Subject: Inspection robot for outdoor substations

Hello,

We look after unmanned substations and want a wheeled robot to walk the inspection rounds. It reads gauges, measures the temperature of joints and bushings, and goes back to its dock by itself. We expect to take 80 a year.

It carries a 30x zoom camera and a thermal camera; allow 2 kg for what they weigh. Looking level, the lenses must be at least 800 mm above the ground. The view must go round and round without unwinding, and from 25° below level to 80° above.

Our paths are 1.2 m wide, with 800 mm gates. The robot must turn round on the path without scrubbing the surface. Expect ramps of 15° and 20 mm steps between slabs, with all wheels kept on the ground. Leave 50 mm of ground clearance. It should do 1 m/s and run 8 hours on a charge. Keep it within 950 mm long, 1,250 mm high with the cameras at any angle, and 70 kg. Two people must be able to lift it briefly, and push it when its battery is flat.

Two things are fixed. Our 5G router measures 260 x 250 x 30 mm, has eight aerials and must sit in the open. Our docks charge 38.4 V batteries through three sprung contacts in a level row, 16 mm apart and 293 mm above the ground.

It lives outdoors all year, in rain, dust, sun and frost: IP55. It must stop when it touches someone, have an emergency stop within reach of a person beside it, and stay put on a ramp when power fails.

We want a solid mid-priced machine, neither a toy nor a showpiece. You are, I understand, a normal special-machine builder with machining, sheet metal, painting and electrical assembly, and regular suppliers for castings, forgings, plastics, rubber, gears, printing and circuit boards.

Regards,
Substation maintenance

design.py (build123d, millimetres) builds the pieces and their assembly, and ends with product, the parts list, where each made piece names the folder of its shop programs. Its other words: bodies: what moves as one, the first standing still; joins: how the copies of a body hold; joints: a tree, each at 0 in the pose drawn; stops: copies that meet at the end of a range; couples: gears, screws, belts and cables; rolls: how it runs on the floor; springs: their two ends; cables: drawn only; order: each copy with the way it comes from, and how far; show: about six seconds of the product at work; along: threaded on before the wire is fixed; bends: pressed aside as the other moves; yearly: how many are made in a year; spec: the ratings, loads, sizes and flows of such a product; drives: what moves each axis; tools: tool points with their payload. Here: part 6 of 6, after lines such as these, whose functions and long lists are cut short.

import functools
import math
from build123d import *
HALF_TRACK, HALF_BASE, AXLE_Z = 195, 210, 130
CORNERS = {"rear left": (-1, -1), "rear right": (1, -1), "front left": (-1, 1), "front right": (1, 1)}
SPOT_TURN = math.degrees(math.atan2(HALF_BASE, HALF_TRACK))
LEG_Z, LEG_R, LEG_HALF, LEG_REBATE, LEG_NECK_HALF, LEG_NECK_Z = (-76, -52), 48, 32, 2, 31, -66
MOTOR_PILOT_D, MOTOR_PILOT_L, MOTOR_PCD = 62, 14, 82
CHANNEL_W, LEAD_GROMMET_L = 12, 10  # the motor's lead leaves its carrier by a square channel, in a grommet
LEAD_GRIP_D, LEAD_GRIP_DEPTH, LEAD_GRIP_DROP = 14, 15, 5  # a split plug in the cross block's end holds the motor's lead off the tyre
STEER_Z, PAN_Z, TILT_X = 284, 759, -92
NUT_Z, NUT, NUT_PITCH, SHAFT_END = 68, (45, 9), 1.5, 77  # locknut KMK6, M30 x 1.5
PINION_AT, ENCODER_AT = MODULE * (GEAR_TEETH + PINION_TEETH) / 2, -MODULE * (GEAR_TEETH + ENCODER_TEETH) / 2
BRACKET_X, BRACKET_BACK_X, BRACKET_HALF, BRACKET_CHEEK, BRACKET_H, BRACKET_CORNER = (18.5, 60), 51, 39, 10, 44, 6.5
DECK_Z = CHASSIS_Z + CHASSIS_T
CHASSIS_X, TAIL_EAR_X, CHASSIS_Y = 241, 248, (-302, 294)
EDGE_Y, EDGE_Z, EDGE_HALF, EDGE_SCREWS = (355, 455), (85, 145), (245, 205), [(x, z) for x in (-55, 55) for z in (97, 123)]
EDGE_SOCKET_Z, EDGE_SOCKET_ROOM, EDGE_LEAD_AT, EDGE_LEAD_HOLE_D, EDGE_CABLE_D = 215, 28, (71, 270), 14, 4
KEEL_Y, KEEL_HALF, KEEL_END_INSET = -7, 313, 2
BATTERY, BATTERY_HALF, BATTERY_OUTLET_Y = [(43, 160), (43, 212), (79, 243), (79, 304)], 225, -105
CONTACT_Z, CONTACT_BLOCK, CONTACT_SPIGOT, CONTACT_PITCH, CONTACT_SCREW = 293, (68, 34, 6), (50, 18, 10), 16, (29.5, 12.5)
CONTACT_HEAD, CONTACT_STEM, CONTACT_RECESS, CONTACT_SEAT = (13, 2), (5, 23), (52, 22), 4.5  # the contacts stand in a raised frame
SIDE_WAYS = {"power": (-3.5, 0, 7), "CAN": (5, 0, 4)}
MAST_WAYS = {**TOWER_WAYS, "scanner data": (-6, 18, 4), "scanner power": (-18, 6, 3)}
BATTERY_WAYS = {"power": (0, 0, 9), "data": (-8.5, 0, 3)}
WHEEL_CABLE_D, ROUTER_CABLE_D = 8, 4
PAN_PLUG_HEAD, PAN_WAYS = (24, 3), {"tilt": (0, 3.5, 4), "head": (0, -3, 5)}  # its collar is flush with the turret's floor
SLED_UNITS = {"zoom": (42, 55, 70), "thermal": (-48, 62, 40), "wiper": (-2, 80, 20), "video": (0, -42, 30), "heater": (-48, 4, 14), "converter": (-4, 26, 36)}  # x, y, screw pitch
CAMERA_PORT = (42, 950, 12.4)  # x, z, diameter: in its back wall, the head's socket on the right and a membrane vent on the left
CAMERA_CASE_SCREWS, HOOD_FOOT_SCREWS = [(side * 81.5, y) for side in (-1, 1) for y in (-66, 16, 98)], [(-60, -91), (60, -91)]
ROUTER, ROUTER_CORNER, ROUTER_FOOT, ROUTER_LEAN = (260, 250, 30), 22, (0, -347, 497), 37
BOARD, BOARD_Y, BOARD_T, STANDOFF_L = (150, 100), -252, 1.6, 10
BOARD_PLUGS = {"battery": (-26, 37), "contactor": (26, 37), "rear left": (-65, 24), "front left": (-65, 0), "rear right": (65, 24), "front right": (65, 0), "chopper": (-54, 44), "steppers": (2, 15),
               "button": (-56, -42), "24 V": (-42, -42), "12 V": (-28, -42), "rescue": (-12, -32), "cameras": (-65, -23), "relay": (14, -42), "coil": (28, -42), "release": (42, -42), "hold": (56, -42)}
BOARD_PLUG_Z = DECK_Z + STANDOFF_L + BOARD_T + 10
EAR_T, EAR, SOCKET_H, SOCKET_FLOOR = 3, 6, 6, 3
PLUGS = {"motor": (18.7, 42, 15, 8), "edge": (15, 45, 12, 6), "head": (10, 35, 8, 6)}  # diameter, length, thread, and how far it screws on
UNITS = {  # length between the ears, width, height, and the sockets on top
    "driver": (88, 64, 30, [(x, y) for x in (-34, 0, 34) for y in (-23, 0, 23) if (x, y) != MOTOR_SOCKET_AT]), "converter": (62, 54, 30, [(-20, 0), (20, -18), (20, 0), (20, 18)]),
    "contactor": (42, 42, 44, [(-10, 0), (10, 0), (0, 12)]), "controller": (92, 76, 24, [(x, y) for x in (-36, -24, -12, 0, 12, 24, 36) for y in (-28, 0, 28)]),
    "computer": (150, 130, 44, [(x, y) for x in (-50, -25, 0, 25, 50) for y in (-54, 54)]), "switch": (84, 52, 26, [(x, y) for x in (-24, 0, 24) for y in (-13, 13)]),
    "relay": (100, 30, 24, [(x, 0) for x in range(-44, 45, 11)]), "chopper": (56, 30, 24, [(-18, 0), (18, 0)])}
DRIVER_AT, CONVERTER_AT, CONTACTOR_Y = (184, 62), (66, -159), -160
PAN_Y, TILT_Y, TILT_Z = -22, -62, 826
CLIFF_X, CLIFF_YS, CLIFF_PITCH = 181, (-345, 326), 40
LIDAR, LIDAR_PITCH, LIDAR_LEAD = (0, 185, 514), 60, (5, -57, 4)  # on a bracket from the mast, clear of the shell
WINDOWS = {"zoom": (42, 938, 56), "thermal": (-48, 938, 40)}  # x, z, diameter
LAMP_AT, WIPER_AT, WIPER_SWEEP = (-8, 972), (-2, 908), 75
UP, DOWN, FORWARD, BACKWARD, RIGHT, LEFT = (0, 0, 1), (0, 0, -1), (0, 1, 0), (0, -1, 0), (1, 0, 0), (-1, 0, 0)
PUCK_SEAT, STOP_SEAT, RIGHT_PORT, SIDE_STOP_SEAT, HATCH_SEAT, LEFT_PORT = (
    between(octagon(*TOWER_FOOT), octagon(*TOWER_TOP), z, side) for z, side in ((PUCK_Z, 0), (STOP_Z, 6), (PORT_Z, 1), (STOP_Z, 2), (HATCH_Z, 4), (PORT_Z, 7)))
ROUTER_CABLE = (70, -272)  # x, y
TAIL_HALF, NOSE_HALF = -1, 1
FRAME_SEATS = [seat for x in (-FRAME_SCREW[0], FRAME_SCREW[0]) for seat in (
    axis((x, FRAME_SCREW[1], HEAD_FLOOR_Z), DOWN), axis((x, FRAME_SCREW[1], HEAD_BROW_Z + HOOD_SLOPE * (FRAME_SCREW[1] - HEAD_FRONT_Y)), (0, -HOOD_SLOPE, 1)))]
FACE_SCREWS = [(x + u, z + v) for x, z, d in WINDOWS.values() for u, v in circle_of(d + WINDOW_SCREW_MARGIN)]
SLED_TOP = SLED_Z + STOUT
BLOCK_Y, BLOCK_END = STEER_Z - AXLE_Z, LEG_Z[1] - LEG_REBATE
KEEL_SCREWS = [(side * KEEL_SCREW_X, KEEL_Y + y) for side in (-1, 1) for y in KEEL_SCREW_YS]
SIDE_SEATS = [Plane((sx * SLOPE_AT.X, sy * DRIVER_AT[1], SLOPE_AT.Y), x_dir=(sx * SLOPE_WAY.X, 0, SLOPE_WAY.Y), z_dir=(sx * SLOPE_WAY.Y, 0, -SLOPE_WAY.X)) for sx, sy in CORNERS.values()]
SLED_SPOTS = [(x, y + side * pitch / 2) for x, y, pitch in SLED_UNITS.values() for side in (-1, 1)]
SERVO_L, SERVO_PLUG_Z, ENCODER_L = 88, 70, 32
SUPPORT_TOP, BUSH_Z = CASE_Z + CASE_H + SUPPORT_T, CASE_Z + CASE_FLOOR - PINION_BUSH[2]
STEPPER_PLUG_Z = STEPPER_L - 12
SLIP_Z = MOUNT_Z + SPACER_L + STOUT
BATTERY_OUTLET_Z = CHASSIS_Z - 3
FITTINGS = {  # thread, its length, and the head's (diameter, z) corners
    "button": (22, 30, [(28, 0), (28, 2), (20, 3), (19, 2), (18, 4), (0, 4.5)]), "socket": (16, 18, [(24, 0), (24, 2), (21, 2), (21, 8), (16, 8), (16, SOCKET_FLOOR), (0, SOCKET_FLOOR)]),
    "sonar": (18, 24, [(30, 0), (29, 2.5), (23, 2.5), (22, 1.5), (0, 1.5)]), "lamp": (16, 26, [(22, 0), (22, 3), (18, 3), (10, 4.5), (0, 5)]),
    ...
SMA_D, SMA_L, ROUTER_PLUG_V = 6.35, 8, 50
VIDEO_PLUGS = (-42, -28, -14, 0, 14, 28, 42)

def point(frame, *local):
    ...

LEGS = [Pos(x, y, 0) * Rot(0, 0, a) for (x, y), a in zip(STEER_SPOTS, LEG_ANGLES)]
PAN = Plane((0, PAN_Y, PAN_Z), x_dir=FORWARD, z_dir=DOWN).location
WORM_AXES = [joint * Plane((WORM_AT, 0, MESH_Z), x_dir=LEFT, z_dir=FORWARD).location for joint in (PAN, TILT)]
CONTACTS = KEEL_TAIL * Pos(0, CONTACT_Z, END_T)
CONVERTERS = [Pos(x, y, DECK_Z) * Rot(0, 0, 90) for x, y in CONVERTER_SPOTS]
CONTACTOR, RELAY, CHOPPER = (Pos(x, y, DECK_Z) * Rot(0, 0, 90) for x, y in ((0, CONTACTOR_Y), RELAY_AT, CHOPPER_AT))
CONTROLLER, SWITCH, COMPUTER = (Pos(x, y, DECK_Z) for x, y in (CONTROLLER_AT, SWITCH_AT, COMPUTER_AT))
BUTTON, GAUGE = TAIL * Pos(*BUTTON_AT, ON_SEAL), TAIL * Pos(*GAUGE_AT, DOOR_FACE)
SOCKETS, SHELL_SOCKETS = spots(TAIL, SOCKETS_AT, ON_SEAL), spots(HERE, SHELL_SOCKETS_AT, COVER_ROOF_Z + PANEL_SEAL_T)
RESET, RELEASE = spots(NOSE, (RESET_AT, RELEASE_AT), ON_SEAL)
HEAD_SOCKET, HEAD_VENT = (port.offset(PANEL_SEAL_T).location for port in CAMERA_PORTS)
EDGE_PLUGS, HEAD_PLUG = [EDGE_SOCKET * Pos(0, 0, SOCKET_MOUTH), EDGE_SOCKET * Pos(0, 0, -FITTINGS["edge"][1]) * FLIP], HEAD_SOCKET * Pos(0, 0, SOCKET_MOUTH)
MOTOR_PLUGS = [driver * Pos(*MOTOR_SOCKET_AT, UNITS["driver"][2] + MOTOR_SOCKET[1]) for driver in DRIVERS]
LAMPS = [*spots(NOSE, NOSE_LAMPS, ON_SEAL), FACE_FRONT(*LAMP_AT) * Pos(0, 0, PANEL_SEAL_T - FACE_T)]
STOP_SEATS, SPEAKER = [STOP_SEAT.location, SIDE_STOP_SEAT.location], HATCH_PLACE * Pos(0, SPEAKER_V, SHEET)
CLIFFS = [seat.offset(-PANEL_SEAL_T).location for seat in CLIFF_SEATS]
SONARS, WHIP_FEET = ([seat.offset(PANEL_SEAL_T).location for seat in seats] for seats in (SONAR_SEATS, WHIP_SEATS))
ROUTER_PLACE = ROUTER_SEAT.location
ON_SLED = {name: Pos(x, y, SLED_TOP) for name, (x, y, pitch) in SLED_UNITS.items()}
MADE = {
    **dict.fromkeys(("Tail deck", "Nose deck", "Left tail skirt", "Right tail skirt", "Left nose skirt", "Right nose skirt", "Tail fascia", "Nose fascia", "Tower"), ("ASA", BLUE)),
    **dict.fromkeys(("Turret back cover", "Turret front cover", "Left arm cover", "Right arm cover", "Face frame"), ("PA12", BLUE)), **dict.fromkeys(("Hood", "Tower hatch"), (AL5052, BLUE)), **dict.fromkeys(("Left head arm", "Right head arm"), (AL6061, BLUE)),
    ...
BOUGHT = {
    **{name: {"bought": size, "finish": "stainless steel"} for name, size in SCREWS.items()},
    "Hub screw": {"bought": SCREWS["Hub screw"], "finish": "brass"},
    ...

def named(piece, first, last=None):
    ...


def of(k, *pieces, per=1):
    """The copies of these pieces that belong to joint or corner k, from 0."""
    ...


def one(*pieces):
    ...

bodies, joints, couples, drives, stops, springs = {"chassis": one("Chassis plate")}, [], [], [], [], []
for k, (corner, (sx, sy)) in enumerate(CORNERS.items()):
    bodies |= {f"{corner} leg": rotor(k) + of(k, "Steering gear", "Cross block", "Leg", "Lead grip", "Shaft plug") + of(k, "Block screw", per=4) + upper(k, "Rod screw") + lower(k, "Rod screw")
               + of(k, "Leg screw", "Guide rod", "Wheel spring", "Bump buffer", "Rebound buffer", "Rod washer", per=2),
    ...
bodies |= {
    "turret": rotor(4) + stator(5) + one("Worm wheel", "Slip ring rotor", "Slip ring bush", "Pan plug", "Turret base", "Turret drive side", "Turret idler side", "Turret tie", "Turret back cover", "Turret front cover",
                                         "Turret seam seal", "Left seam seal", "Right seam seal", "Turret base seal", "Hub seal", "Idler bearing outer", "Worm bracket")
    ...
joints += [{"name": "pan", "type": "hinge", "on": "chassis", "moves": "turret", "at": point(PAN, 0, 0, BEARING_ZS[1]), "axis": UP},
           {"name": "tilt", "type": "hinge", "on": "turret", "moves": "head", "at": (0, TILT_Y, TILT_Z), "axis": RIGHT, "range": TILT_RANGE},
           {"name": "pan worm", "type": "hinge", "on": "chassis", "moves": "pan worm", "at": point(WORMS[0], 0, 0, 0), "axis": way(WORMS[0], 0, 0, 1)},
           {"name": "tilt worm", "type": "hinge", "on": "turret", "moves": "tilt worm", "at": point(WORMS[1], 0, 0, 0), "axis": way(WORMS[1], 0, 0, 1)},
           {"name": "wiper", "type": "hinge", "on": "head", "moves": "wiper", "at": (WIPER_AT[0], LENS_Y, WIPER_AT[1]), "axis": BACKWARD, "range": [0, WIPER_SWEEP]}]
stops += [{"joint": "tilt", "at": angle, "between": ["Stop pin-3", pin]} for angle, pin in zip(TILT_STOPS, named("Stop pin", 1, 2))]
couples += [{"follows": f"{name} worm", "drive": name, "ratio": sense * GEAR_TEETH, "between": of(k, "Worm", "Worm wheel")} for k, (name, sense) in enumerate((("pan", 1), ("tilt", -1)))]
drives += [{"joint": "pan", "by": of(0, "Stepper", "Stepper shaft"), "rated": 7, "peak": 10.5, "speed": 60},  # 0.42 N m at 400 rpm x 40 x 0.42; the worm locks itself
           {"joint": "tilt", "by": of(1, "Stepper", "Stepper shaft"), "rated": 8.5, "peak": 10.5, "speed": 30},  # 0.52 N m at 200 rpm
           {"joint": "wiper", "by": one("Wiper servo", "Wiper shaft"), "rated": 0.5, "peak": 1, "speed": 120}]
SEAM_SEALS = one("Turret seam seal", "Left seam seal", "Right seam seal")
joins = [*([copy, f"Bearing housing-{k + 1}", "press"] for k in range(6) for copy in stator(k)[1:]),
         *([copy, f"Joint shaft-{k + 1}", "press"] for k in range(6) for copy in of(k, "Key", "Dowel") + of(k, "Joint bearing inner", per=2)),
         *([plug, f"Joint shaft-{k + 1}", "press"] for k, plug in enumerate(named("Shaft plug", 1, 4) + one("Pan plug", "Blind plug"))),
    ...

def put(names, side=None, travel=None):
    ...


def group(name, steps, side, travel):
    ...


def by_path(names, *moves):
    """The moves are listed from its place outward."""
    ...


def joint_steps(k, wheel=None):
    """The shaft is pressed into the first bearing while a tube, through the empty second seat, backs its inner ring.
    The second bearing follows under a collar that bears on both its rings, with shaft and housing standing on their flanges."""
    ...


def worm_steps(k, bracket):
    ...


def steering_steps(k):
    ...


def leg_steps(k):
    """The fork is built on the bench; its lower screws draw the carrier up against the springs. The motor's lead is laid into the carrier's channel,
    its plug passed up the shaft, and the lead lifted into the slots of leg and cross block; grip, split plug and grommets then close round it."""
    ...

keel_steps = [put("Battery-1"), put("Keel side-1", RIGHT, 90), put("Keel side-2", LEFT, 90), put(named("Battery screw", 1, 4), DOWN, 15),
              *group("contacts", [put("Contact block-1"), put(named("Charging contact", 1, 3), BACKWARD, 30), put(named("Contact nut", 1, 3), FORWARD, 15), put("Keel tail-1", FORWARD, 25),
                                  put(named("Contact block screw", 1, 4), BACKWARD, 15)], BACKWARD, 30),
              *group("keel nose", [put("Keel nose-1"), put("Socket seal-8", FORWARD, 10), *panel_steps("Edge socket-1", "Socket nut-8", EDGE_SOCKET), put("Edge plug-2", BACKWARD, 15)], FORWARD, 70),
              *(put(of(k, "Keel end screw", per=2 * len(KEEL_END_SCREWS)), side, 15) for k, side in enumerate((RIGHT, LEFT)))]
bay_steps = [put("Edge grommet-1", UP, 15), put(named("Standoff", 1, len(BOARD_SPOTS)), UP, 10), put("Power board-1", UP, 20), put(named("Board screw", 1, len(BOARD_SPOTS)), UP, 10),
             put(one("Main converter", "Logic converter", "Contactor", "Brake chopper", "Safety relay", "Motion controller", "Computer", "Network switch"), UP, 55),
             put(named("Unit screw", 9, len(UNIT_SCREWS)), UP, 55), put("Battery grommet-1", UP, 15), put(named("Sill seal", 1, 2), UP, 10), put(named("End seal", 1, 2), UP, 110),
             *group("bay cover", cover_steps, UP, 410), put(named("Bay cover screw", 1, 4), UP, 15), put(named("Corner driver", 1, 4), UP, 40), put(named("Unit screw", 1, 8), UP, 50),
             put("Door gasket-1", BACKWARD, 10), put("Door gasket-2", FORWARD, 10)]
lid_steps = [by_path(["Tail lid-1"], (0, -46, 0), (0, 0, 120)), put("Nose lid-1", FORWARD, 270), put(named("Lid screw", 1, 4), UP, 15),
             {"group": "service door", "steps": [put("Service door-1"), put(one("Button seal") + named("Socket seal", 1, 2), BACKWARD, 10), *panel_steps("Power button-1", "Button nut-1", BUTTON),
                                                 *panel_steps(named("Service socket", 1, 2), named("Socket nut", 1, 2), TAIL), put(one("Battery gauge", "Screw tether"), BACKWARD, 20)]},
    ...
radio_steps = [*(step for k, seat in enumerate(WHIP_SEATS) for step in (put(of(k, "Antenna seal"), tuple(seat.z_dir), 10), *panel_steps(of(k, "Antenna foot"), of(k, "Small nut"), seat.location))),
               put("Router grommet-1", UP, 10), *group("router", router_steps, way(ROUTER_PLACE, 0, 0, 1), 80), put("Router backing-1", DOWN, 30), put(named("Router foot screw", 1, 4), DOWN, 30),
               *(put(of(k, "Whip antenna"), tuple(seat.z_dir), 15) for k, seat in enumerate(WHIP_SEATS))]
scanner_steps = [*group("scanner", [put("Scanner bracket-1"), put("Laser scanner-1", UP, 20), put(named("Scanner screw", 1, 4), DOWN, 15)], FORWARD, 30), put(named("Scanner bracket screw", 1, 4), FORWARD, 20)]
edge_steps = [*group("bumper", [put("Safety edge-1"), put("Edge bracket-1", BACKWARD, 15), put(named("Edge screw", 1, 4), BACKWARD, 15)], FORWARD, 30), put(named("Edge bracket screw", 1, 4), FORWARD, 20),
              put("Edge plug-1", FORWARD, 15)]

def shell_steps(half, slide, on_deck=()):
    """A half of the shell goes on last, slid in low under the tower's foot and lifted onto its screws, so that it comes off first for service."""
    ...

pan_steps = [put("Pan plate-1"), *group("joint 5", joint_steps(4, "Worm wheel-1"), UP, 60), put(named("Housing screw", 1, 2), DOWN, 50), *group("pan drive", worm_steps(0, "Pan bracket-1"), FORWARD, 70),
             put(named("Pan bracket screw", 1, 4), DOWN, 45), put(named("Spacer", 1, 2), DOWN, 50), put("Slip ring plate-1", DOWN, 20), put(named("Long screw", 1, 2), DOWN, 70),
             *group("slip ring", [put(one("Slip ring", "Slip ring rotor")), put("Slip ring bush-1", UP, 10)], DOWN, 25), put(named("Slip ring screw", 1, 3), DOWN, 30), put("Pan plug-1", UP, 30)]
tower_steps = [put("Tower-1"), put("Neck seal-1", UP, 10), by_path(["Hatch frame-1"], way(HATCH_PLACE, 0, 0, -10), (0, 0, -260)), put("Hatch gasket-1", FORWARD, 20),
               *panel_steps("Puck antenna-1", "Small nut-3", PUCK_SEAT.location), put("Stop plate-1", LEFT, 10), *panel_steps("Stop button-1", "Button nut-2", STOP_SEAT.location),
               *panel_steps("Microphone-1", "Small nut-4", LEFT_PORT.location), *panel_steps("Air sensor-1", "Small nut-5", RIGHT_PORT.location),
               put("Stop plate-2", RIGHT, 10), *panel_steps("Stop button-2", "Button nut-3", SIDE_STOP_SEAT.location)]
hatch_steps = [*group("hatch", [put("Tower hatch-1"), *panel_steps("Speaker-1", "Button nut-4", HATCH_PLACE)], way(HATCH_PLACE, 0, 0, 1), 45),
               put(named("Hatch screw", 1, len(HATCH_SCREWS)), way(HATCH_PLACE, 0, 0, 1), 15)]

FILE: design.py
frame_steps = [put("Turret base-1"), put("Turret base seal-1", DOWN, 10), put(named("Turret dowel", 1, 4), UP, 15), put(one("Turret drive side", "Turret idler side"), UP, 20),
               put(named("Turret side screw", 1, 4), DOWN, 15), put(named("Stop pin", 1, 2), RIGHT, 20)]
idler_steps = [put("Idler stub-1"), put("Dowel-7", RIGHT, 12), put("Stub seal-1", LEFT, 35), put("Stop pin-3", UP, 25), put(one("Idler bearing outer", "Idler bearing inner"), LEFT, 12)]
# The tilt wheel is meshed with its worm first, and slid onto the shaft with it.
turret_steps = [*group("turret frame", frame_steps, UP, 20), put(named("Flange screw", 1, 4), UP, 20), *group("joint 6", [*joint_steps(5), put("Blind plug-1", LEFT, 30)], LEFT, 70), by_path(named("Housing screw", 3, 6), (62, 0, 0), (0, 0, 140)),
                {"group": "tilt drive", "steps": [*worm_steps(1, "Worm bracket-1"), put("Worm wheel-2", UP, 70)]}, by_path(["@tilt drive"], (32, 0, 0), (0, 0, 130)), put(named("Bracket screw", 1, 4), LEFT, 40),
                by_path(["Locknut-6"], (14, 0, 0), (0, 0, 80)), put("Hub seal-1", LEFT, 30), *group("idler", idler_steps, RIGHT, 40), put("Stub plug-1", LEFT, 20),
                put("Turret tie-1", BACKWARD, 15), put(named("Tie screw", 1, 2), BACKWARD, 15), *group("back cover", [put("Turret back cover-1"), put(SEAM_SEALS, FORWARD, 10)], BACKWARD, 60), put("Turret front cover-1", FORWARD, 140),
                put(named("Turret cover screw", 1, 2), BACKWARD, 20), put(named("Turret cover screw", 3, 4), FORWARD, 25)]
face_steps = [put("Face frame-1"), put(named("Port seal", 1, 2), BACKWARD, 10), put(one("Head socket", "Head vent"), BACKWARD, 20), by_path(named("Small nut", 6, 7), (0, 25, 0), (0, 0, -80)),
              put(one("Zoom window seal", "Thermal window seal", "Wiper seal"), FORWARD, 25), put(one("Zoom window", "Thermal window"), FORWARD, 25),
              put("Face plate-1", FORWARD, 20), put(named("Face screw", 1, len(FACE_SCREWS)), FORWARD, 25), put("Socket seal-5", FORWARD, 20), put("Lamp-3", FORWARD, 45), by_path(["Socket nut-5"], (0, -25, 0), (0, 0, -110))]
camera_steps = [put("Camera sled-1"), put(one("Video server", "Fan heater", "Head converter", "Zoom camera", "Thermal camera", "Wiper servo", "Wiper shaft"), UP, 30), put(named("Camera screw", 1, len(SLED_SPOTS)), DOWN, 12),
                put("Camera gasket-1", UP, 90), {"group": "face", "steps": face_steps}, by_path(["@face"], (0, 0, 1.5), (0, 6, 0), (0, 0, 110)), put(named("Camera case screw", 1, len(CAMERA_CASE_SCREWS)), UP, 110),
                put("Hood-1", RIGHT, 190), put(["Hood screw-1", "Hood screw-3", *named("Hood foot screw", 1, 2)], DOWN, 12), put(["Hood screw-2", "Hood screw-4"], tuple(FRAME_SEATS[1].z_dir), 12),
                put(one("Wiper arm", "Wiper blade"), FORWARD, 45)]
# The camera case is wired and shut on the bench. It is plugged in, or out for service, with only the right arm cover off.
head_steps = [put("Left head arm-1", LEFT, 15), put("Right head arm-1", RIGHT, 15), put(named("Flange screw", 5, 8), LEFT, 15), put(named("Flange screw", 9, 12), RIGHT, 15),
              *group("cameras", camera_steps, UP, 50), put(named("Sled screw", 1, 3), LEFT, 15), put(named("Sled screw", 4, 6), RIGHT, 15), by_path(["Head plug-1"], (0, -8, 0), (80, 0, 0)),
              put("Left arm cover-1", LEFT, 30), put("Right arm cover-1", RIGHT, 30), put(named("Cover screw", 1, 2), BACKWARD, 30), put(named("Cover screw", 3, 4), FORWARD, 35),
              put("Cheek cap-1", LEFT, 10), put("Cheek cap-2", RIGHT, 10), put(named("Cap screw", 1, 2), LEFT, 20), put(named("Cap screw", 3, 4), RIGHT, 20)]
order = [put("Chassis plate-1"), *(step for k in range(4) for step in steering_steps(k)),
         put(of(0, "Mast post", "Front mast post", "Bay end", per=2), UP, 20), put(named("Post screw", 1, 4) + named("Bay end screw", 1, 4), DOWN, 25),
         *group("keel", keel_steps, DOWN, 40), put(named("Keel screw", 1, len(KEEL_SCREWS)), DOWN, 15), put(named("Handle", 1, 2), DOWN, 20), put(named("Handle screw", 1, 4), UP, 25), *bay_steps, *scanner_steps,
         put("Tower bulkhead-1", UP, 210), put("Bulkhead grommet-1", UP, 20),
         *group("pan unit", pan_steps, UP, 90), put(named("Post screw", 5, 8), UP, 25), put(named("Tower spacer", 1, 4), UP, 30), *group("tower", tower_steps, UP, 270), put(named("Tower screw", 1, 4), UP, 40), *hatch_steps,
         *turret_steps, *head_steps, *(step for k in range(4) for step in leg_steps(k)), *lid_steps, *shell_steps(NOSE_HALF, 280), *shell_steps(TAIL_HALF, 150, radio_steps), *edge_steps]

# ---------------------------------------------------------------- Cables
# Battery rail, 38.4 V (43 V full): battery (50 A) > power board and its 40 A fuse, by a 2 x 6 mm2 lead.
#   The three contacts (plus, minus, sense) go to the battery's own charge port, which keeps them dead until the dock answers.
#   By a CAN lead the battery tells the controller its state of charge, its current either way, and its cells' volts and heat. The robot makes for the dock at 25 %.
# Drive rail, 38.4 V, 38 A with every axis at its peak: board > contactor > board > four 15 A fuses > four corner drivers (8.9 A each: wheel 7.4, steering 1.5), by 4 x 1.5 mm2.
#   The contactor's lead carries the whole rail, and is 2 x 6 mm2 like the battery's.
#   Each driver feeds its wheel motor, brake and encoder by one torsion-rated hybrid lead through the hollow steering shaft, with 450 free above it: 3 x 1 mm2 on
#   14 A pins, 2 x 0.25 mm2, and three screened pairs. It also feeds its steering servo and its absolute encoder, and reads its corner's ultrasonic and cliff sensor.
#   A lead from the motion controller brings it CAN and 12 V for its logic.
#   Through a 3 A fuse the same rail goes to the controller, where CAN joins it, and on to the pan stepper and, through the slip ring, to the tilt stepper.
#   The brake chopper hangs behind the contactor on a 7.5 A fuse, and burns what the battery can't take above 46 V.
# Logic rail, 38.4 V, 7.5 A fuse, by 0.5 mm2 cores: board > power button > board > both converters and, through a 2 A fuse, the safety relay's contacts.
# Stop circuit: both stop buttons (two contacts each), the safety edge, the chopper's thermal switch and the controller's watchdog relay are the safety relay's inputs.
#   It pulls in only when the reset button is pressed and let go, and the contactor's mirror contact shows it open. Its first channel precharges the drive rail through
#   a PTC resistor, and closes the contactor if the rail comes up; its second feeds the drivers' torque-off inputs and, through the controller's brake relay, the brake rail
#   (38.4 V, 0.8 A, with a freewheel diode), which the drivers only pass on.
#   When it drops, all ten axis motors lose their power, the wheel brakes close and the worms hold the head. Computer and radio stay on.
#   While the release button is held, the brake rail is fed through a 2 A fuse from the battery or, if that is flat, from a 36 V pack on the right service socket,
#   and the robot can be pushed. On the board, only outlets that may be swapped share a housing.
# 24 V, 2.5 A: main converter > computer and safety relay.
# 12 V, 5 A: logic converter > controller (drivers' logic, battery gauge, nose lamps, microphone, air sensor, speaker), laser scanner, and network switch (router, over Ethernet).
# Camera rail, 38.4 V, 0.8 A: logic rail > 2 A fuse > slip ring > video server > head converter; 12 V, 2.3 A: back to the video server > both cameras, lamp, fan heater and wiper.
# Every lead to a half of the shell lies in a bight as long as that half slides, and is then unplugged outside the bay.
def cable(d, finish, *stretches):
    """A cable through corners, each rounded to three and a half diameters, or to as many as its fourth number; a stretch is a body and the corners that it carries."""
    corners = [(body, Vector(p[:3])) for body, *points in stretches for p in points]
    radii = [d * (p[3] if len(p) > 3 else 3.5) for _, *points in stretches for p in points]
    ways = [(b[1] - a[1]).normalized() for a, b in zip(corners, corners[1:])]
    through = [(*corners[0], ways[0])]
    for (body, p), radius, before, after in zip(corners[1:], radii[1:], ways, ways[1:]):
        reach = radius * math.tan(math.radians(before.get_angle(after)) / 2)
        for q, heading in ((p - before * reach, before), (p + after * reach, after)):
            if (q - through[-1][1]).length > 1:
                through.append((body, q, heading))
    if (corners[-1][1] - through[-1][1]).length > 1:
        through.append((*corners[-1], ways[-1]))
    return {"d": d, "finish": finish, "through": [[body, [round(v, 2) for v in p], [round(v, 4) for v in heading]] for body, p, heading in through]}


POWER, SIGNAL, DATA, MOTOR = "red rubber", "grey rubber", "blue rubber", "orange rubber"


def fixed(d, finish, *points):
    return cable(d, finish, ("chassis", *points))


def over(start, level, end):
    """Up from one socket, along at a level, and down into another."""
    return [start, (*start[:2], level), (*end[:2], level), end]


def tail_of(place, kind, more=0):
    return point(place, 0, 0, -FITTINGS[kind][1] - more)


def end_of(place, kind, more=0):
    _, length, _, on = PLUGS[kind]
    return point(place, 0, 0, length - on + more)


def flat(level, *points):
    return [(*p, level) for p in points]


def bight(x, ys, levels):
    """Three runs above each other: toward the second y, back, and on again."""
    return [(x, ys[1], levels[0]), (x, ys[1], levels[1]), (x, ys[0], levels[1]), (x, ys[0], levels[2])]

def on_driver(k, x, y):
    sx, sy = list(CORNERS.values())[k]
    return (sx * (DRIVER_AT[0] + x), sy * (DRIVER_AT[1] + y), DECK_Z + UNITS["driver"][2] + SOCKET_H)


# From the motor, the wheel's lead bows inboard of the leg to take up the springs' travel. Past its grip it lies still, and dips under the shaft's spigot to the far side of the bore.
LEAD_OUTLET_X, LEAD_OUTLET_Z, LEAD_GRIP_Z, LEAD_BOW_X, LEAD_BORE_X = LEG_Z[1] - CHANNEL_W / 2, AXLE_Z + MOTOR_PILOT_D / 2, STEER_Z - LEAD_GRIP_DROP, -113, 5.5
LEAD_ON_CARRIER = [(LEAD_OUTLET_X, 0, LEAD_OUTLET_Z), (LEAD_OUTLET_X, 0, LEAD_OUTLET_Z + LEAD_GROMMET_L + 8)]
LEAD_ON_LEG = [(LEAD_BOW_X, 0, LEAD_GRIP_Z), (BLOCK_END + LEAD_GRIP_DEPTH + 3, 0, LEAD_GRIP_Z), (LEAD_BORE_X, 0, LEAD_GRIP_Z - 12, 3.1), (LEAD_BORE_X, 0, STEER_Z + 26), (0, 0, STEER_Z + 58), (0, 0, STEER_Z + SHAFT_END)]

cables = []
for k, (corner, (sx, sy)) in enumerate(CORNERS.items()):
    here = lambda *points: [(sx * x, sy * y, z) for x, y, z in points]
    down_to = lambda x, y, level: [(*on_driver(k, x, y)[:2], level), on_driver(k, x, y)]
    sonar, gap_y = SONARS[k], abs(CHASSIS_Y[sy > 0]) + 8
    servo_z, encoder_z, sonar_z = STEER_Z + SUPPORT_TOP + SERVO_PLUG_Z, STEER_Z + SUPPORT_TOP + ENCODER_L + SOCKET_H, sonar.position.Z
    cables += [
        cable(WHEEL_CABLE_D, MOTOR, *((f"{corner} {body}", *((*point(LEGS[k], *p[:3]), *p[3:]) for p in points)) for body, points in (("carrier", LEAD_ON_CARRIER), ("leg", LEAD_ON_LEG))),
              ("chassis", *here(*flat(436, (HALF_TRACK, HALF_BASE), (150, 288), (108, 245), (108, 70))), (*end_of(MOTOR_PLUGS[k], "motor")[:2], 436), end_of(MOTOR_PLUGS[k], "motor"))),
        fixed(5, MOTOR, *here((HALF_TRACK, HALF_BASE - PINION_AT - 21 - SOCKET_H, servo_z), (HALF_TRACK, 119, servo_z)), *down_to(-23, 34, 410)),
        fixed(3, SIGNAL, *here((HALF_TRACK, HALF_BASE - ENCODER_AT, encoder_z), *flat(424, (HALF_TRACK, HALF_BASE - ENCODER_AT), (221, 230), (221, 130))), *down_to(23, 34, 424)),
        fixed(3, SIGNAL, tail_of(sonar, "sonar"), tail_of(sonar, "sonar", 10), *here((231, 258, 424), *bight(231, (240, 90), (424, 402, 380)), (231, 60, 380)), *down_to(23, -34, 380)),
        fixed(3, SIGNAL, point(CLIFFS[k], 0, 0, 0), point(CLIFFS[k], 0, 0, 12), *here((CLIFF_X, gap_y, 320), (CLIFF_X, gap_y, 340), (140, 280, 340), *bight(140, (265, 115), (340, 362, 384)), (140, 45, 384)),
              *down_to(-23, -34, 384))]

slip_tail, pan_plug, tilt_plug = point(PAN, 0, 0, SLIP_Z + 26), *(point(worm, 0, 21 + SOCKET_H, BRACKET_HALF + STEPPER_PLUG_Z) for worm in WORM_AXES)
rotor_z, video = point(PAN, 0, 0, SLIP_Z - 20)[2], [point(ON_SLED["video"], x, 0, 20 + SOCKET_H) for x in VIDEO_PLUGS]
router_plug, shell_plugs = point(ROUTER_PLACE, ROUTER_CABLE[0], ROUTER_PLUG_V, -ROUTER[2] - SOCKET_H), [point(place, 0, 0, SOCKET_FLOOR) for place in SHELL_SOCKETS]
tilt_x, head_x = (x for _, x, _ in PAN_WAYS.values())
cables += [
    *(fixed(3, POWER, point(CONTACTS, k * CONTACT_PITCH, 0, CONTACT_SEAT - CONTACT_STEM[1]), (k * CONTACT_PITCH, KEEL_Y - BATTERY_HALF - SOCKET_H, CONTACT_Z)) for k in (-1, 0, 1)),
    fixed(EDGE_CABLE_D, SIGNAL, (90, EDGE_Y[0] + 6, EDGE_Z[1]), (90, EDGE_Y[0] + 6, EDGE_SOCKET_Z), end_of(EDGE_PLUGS[0], "edge", 16), end_of(EDGE_PLUGS[0], "edge")),
    fixed(ROUTER_CABLE_D, DATA, router_plug, *flat(503, ROUTER_CABLE), *flat(466, ROUTER_CABLE, (70, -140), (40, -140), (40, -235), (0, -235), shell_plugs[1][:2]), shell_plugs[1]),
    *(fixed(3, SIGNAL, tail_of(foot, "foot"), tail_of(foot, "foot", 19), *flat(452, *((side * x, y) for x, y in ((120, -140), (96, -140), (96, -225), (30, -225))), end[:2]), end)
      for foot, end, side in zip(WHIP_FEET, shell_plugs[::2], (-1, 1))),
    cable(PAN_WAYS["tilt"][2], MOTOR, ("turret", (tilt_x, PAN_Y, rotor_z), *flat(tilt_plug[2], (tilt_x, PAN_Y), (24, 0), (24, tilt_plug[1])), tilt_plug)),
    cable(PAN_WAYS["head"][2], DATA, ("turret", (head_x, PAN_Y, rotor_z), *flat(808, (head_x, PAN_Y), (6, 18), (44, 18)), *flat(785, (44, -88), (8, -88)), (8, TILT_Y, TILT_Z), (45, TILT_Y, TILT_Z)),
          ("head", (80, TILT_Y, TILT_Z), (106, TILT_Y, TILT_Z), *flat(CAMERA_PORT[1], (106, -80), (84, -135), (CAMERA_PORT[0], -135)), end_of(HEAD_PLUG, "head"))),
    cable(4, DATA, ("head", tail_of(HEAD_SOCKET, "head"), (*video[6][:2], CAMERA_PORT[1]), video[6])),
    cable(3, SIGNAL, ("head", video[5], *flat(940, video[5][:2], (42, -20)), point(ON_SLED["zoom"], 0, -56, 940 - SLED_TOP))),
    cable(3, SIGNAL, ("head", video[1], *flat(953, video[1][:2], (-44, 12)), point(ON_SLED["thermal"], 4, -30, 953 - SLED_TOP))),
    cable(3, POWER, ("head", *over(video[0], 962, point(ON_SLED["heater"], 0, -8, 46)))),
    cable(4, POWER, ("head", video[2], (*video[2][:2], LAMP_AT[1]), tail_of(LAMPS[2], "lamp"))),
    cable(4, POWER, ("head", *over(video[3], 934, point(ON_SLED["converter"], 0, -18, 20 + SOCKET_H)))),
    cable(3, SIGNAL, ("head", *over(video[4], 950, point(ON_SLED["wiper"], 0, -10, 38))))]


# The leads in the bay. Each end lists its corners from the plug onward.
def lead(d, finish, start, end, *via):
    return fixed(d, finish, *start, *via, *reversed(end))


def upright(plug, level):
    return [plug, (*plug[:2], level)]


def board(name, level):
    return upright((BOARD_PLUGS[name][0], BOARD_Y + BOARD_PLUGS[name][1], BOARD_PLUG_Z), level)


def battery(name, level):
    x, y, _ = BATTERY_WAYS[name]
    return upright((x, BATTERY_OUTLET_Y + y, BATTERY_OUTLET_Z), level)


def socket_of(kind, place):
    return lambda x, y, level: upright(point(place, x, y, UNITS[kind][2] + SOCKET_H), level)


def behind_wall(place, kind, run):
    return [tail_of(place, kind), tail_of(place, kind, run)]


def through_side(k, name, run):
    """From a corner's driver, in through the grommet in the cover's sloping wall."""
    x, y, _ = SIDE_WAYS[name]
    socket, out = {"power": (-23, 14), "CAN": (0, 22)}[name]
    outside, inside = (point(SIDE_SEATS[k].location, x, y, z) for z in (out, -run))
    return [*upright(on_driver(k, socket, 0), outside[2]), outside, inside]


IN_TOWER = {  # each lead from its plug, and the height at which it is over its ways in the grommets of bulkhead and bay
    "microphone": (behind_wall(LEFT_PORT.location, "port", 16), 558), "air": (behind_wall(RIGHT_PORT.location, "port", 16), 558), "speaker": (behind_wall(SPEAKER, "speaker", 16), 580),
    "stop": (behind_wall(STOP_SEATS[0], "stop", 12), 580), "side stop": (behind_wall(STOP_SEATS[1], "stop", 12), 560),
    "puck": ([*behind_wall(PUCK_SEAT.location, "puck", 13), (-24, -88, 700), (-28, -70, 640)], 570), "pan": (upright(pan_plug, 650), 580),
    **{name: (upright((x / 2, PAN_Y + y / 2, slip_tail[2]), 630), 605) for name in ("tilt", "head power", "head data") for x, y, _ in [MAST_WAYS[name]]},
    **{name: ([(x, LIDAR[1] + LIDAR_LEAD[1], z), (x, 40, z)], z) for name, x in (("scanner data", LIDAR_LEAD[0]), ("scanner power", -LIDAR_LEAD[0])) for z in [LIDAR[2] + LIDAR_LEAD[2]]}}


def mast(name, level):
    (x, y, _), (corners, top) = MAST_WAYS[name], IN_TOWER[name]
    return [*corners, *upright((x, PAN_Y + y, top), level)]


controller, computer, switch, contactor, relay, chopper = (socket_of(kind, place) for kind, place in (
    ("controller", CONTROLLER), ("computer", COMPUTER), ("switch", SWITCH), ("contactor", CONTACTOR), ("relay", RELAY), ("chopper", CHOPPER)))
main_converter, logic_converter = (socket_of("converter", place) for place in CONVERTERS)
cables += [
    lead(BATTERY_WAYS["power"][2], POWER, battery("power", 390), board("battery", 390)),
    lead(BATTERY_WAYS["data"][2], SIGNAL, battery("data", 345), controller(-12, 0, 375)),
    lead(BATTERY_WAYS["power"][2], POWER, board("contactor", 403.5), contactor(10, 0, 403.5)),
    lead(7, POWER, through_side(0, "power", 16), board("rear left", 372)),
    lead(7, POWER, through_side(1, "power", 17), board("rear right", 369)),
    lead(7, POWER, through_side(2, "power", 17), board("front left", 388)),
    lead(7, POWER, through_side(3, "power", 19), board("front right", 381)),
    lead(4, SIGNAL, through_side(0, "CAN", 18), controller(-36, -28, 363), (-86, -5, 392)),
    lead(4, SIGNAL, through_side(1, "CAN", 17), controller(36, -28, 368)),
    lead(4, SIGNAL, through_side(2, "CAN", 19), controller(-36, 0, 369)),
    lead(4, SIGNAL, through_side(3, "CAN", 49), controller(36, 0, 367)),
    lead(3, SIGNAL, board("coil", 360), contactor(-10, 0, 385)),
    lead(3, SIGNAL, contactor(0, 12, 384), relay(-22, 0, 397), (76, -32, 397), (86, 163, 391)),
    lead(4, POWER, board("chopper", 381), chopper(-18, 0, 367)),
    lead(3, SIGNAL, chopper(18, 0, 363), relay(11, 0, 363), (-30, -65, 359)),
    lead(4, POWER, board("24 V", 358), main_converter(-20, 0, 374)),
    lead(4, POWER, board("12 V", 358), logic_converter(-20, 0, 375)),
    lead(4, POWER, board("relay", 384), relay(-44, 0, 384), (81, -99, 415)),
    lead(4, POWER, board("steppers", 397), controller(0, -28, 397)),
    lead(3, POWER, board("hold", 417), controller(12, -28, 367)),
    lead(3, POWER, board("release", 403), behind_wall(RELEASE, "key", 13), (44, 66, 403), (-62, 288, 403)),
    lead(4, POWER, behind_wall(BUTTON, "button", 13), board("button", 366)),
    lead(3, SIGNAL, [point(GAUGE, 0, 0, -16), point(GAUGE, 0, 0, -30)], controller(-12, 28, 374), (92, -186, 370)),
    lead(3, POWER, behind_wall(SOCKETS[1] * Pos(-4, 0, 0), "socket", 12), board("rescue", 365)),
    lead(3, DATA, behind_wall(SOCKETS[0], "socket", 18), switch(-24, -13, 411), (8, -237, 411), (33, 18, 410)),
    lead(3, SIGNAL, behind_wall(SOCKETS[1], "socket", 24), controller(-12, -28, 370), (80, -235, 406), (-19, -13, 370)),
    lead(3, SIGNAL, behind_wall(LAMPS[0], "lamp", 17), controller(36, 28, 372), (28, 191, 401)),
    lead(3, SIGNAL, behind_wall(LAMPS[1], "lamp", 12), controller(-36, 28, 364)),
    lead(3, SIGNAL, behind_wall(RESET, "key", 13), relay(44, 0, 372)),
    lead(EDGE_CABLE_D, SIGNAL, [end_of(EDGE_PLUGS[1], "edge", run) for run in (0, 20)], relay(33, 0, 385), (EDGE_LEAD_AT[0], 232, 262), (*EDGE_LEAD_AT, 290), (*EDGE_LEAD_AT, 360), (60, 255, 385)),
    lead(3, SIGNAL, controller(24, 28, 374), relay(22, 0, 374)),
    lead(4, POWER, main_converter(20, 18, 372), computer(-50, -54, 393), (-90, -34, 372)),
    lead(3, POWER, main_converter(20, -18, 369), relay(-33, 0, 369), (18, 32, 369)),
    lead(4, POWER, logic_converter(20, 18, 374), controller(-24, -28, 374), (-54, 71, 374)),
    lead(3, POWER, logic_converter(20, -18, 369), switch(24, -13, 368)),
    lead(4, DATA, controller(0, 28, 373), computer(-50, 54, 388)),
    lead(4, DATA, computer(50, 54, 386), switch(-24, 13, 386)),
    lead(4, DATA, behind_wall(SHELL_SOCKETS[1], "socket", 21), switch(24, 13, 375), (35, 24, 385)),
    lead(3, SIGNAL, behind_wall(SHELL_SOCKETS[0], "socket", 12), computer(-25, -54, 385)),
    lead(3, SIGNAL, behind_wall(SHELL_SOCKETS[2], "socket", 12), computer(25, -54, 386)),
    lead(4, SIGNAL, mast("microphone", 408), controller(-24, 0, 363), (-27, 8, 408)),
    lead(3, SIGNAL, mast("air", 405), controller(24, -28, 372)),
    lead(4, SIGNAL, mast("speaker", 407), controller(24, 0, 377)),
    lead(4, SIGNAL, mast("stop", 395), relay(-11, 0, 368)),
    lead(4, SIGNAL, mast("side stop", 412), relay(0, 0, 373)),
    lead(3, SIGNAL, mast("puck", 383), computer(0, -54, 383)),
    lead(4, MOTOR, mast("pan", 412), controller(12, 0, 369)),
    lead(4, MOTOR, mast("tilt", 405), controller(0, 0, 363)),
    lead(4, POWER, mast("head power", 409), board("cameras", 409), (-12, -43, 409)),
    lead(4, DATA, mast("head data", 396), switch(0, 13, 380)),
    lead(4, DATA, mast("scanner data", 393), switch(0, -13, 372)),
    lead(3, POWER, mast("scanner power", 410), logic_converter(20, 0, 374))]

STRAIGHT = {f"{corner} steering": -sx * sy * SPOT_TURN for corner, (sx, sy) in CORNERS.items()}
product = {
    "name": "Substation inspection robot",
    "yearly": 80,
    "pieces": {**{name: {"folder": name.lower().replace(" ", "_"), "material": material, "finish": finish} for name, (material, finish) in MADE.items()}, **BOUGHT},
    "bodies": bodies,
    "joins": joins,
    "joints": joints,
    "stops": stops,
    "springs": springs,
    "couples": couples,
    "drives": drives,
    "bends": [["Wiper blade-1", "Zoom window-1"], ["Wiper blade-1", "Face plate-1"]],
    "tools": [{"on": "Camera sled-1", "at": (0, SLED_UNITS["zoom"][1], WINDOWS["zoom"][1]), "payload_kg": 2}],
    "rolls": {"along": FORWARD, "wheels": [[f"{corner} wheel", f"Tyre-{k + 1}"] for k, corner in enumerate(CORNERS)]},
    "cables": cables,
    "order": order,
    "show": [{"move": STRAIGHT, "seconds": 1}, {"move": {"roll": 500}, "seconds": 1.5}, {"move": {"pan": 150, "tilt": 35}, "seconds": 1.5},
             {"move": {"wiper": WIPER_SWEEP}, "seconds": 0.5}, {"move": {"wiper": 0, "pan": 210, "tilt": -25}, "seconds": 1.5}],
    "spec": {"grams": 70000, "volts": 38.4, "ip": 55, "run_hours": 8, "hot": {"Fan heater-1": 50}},
}
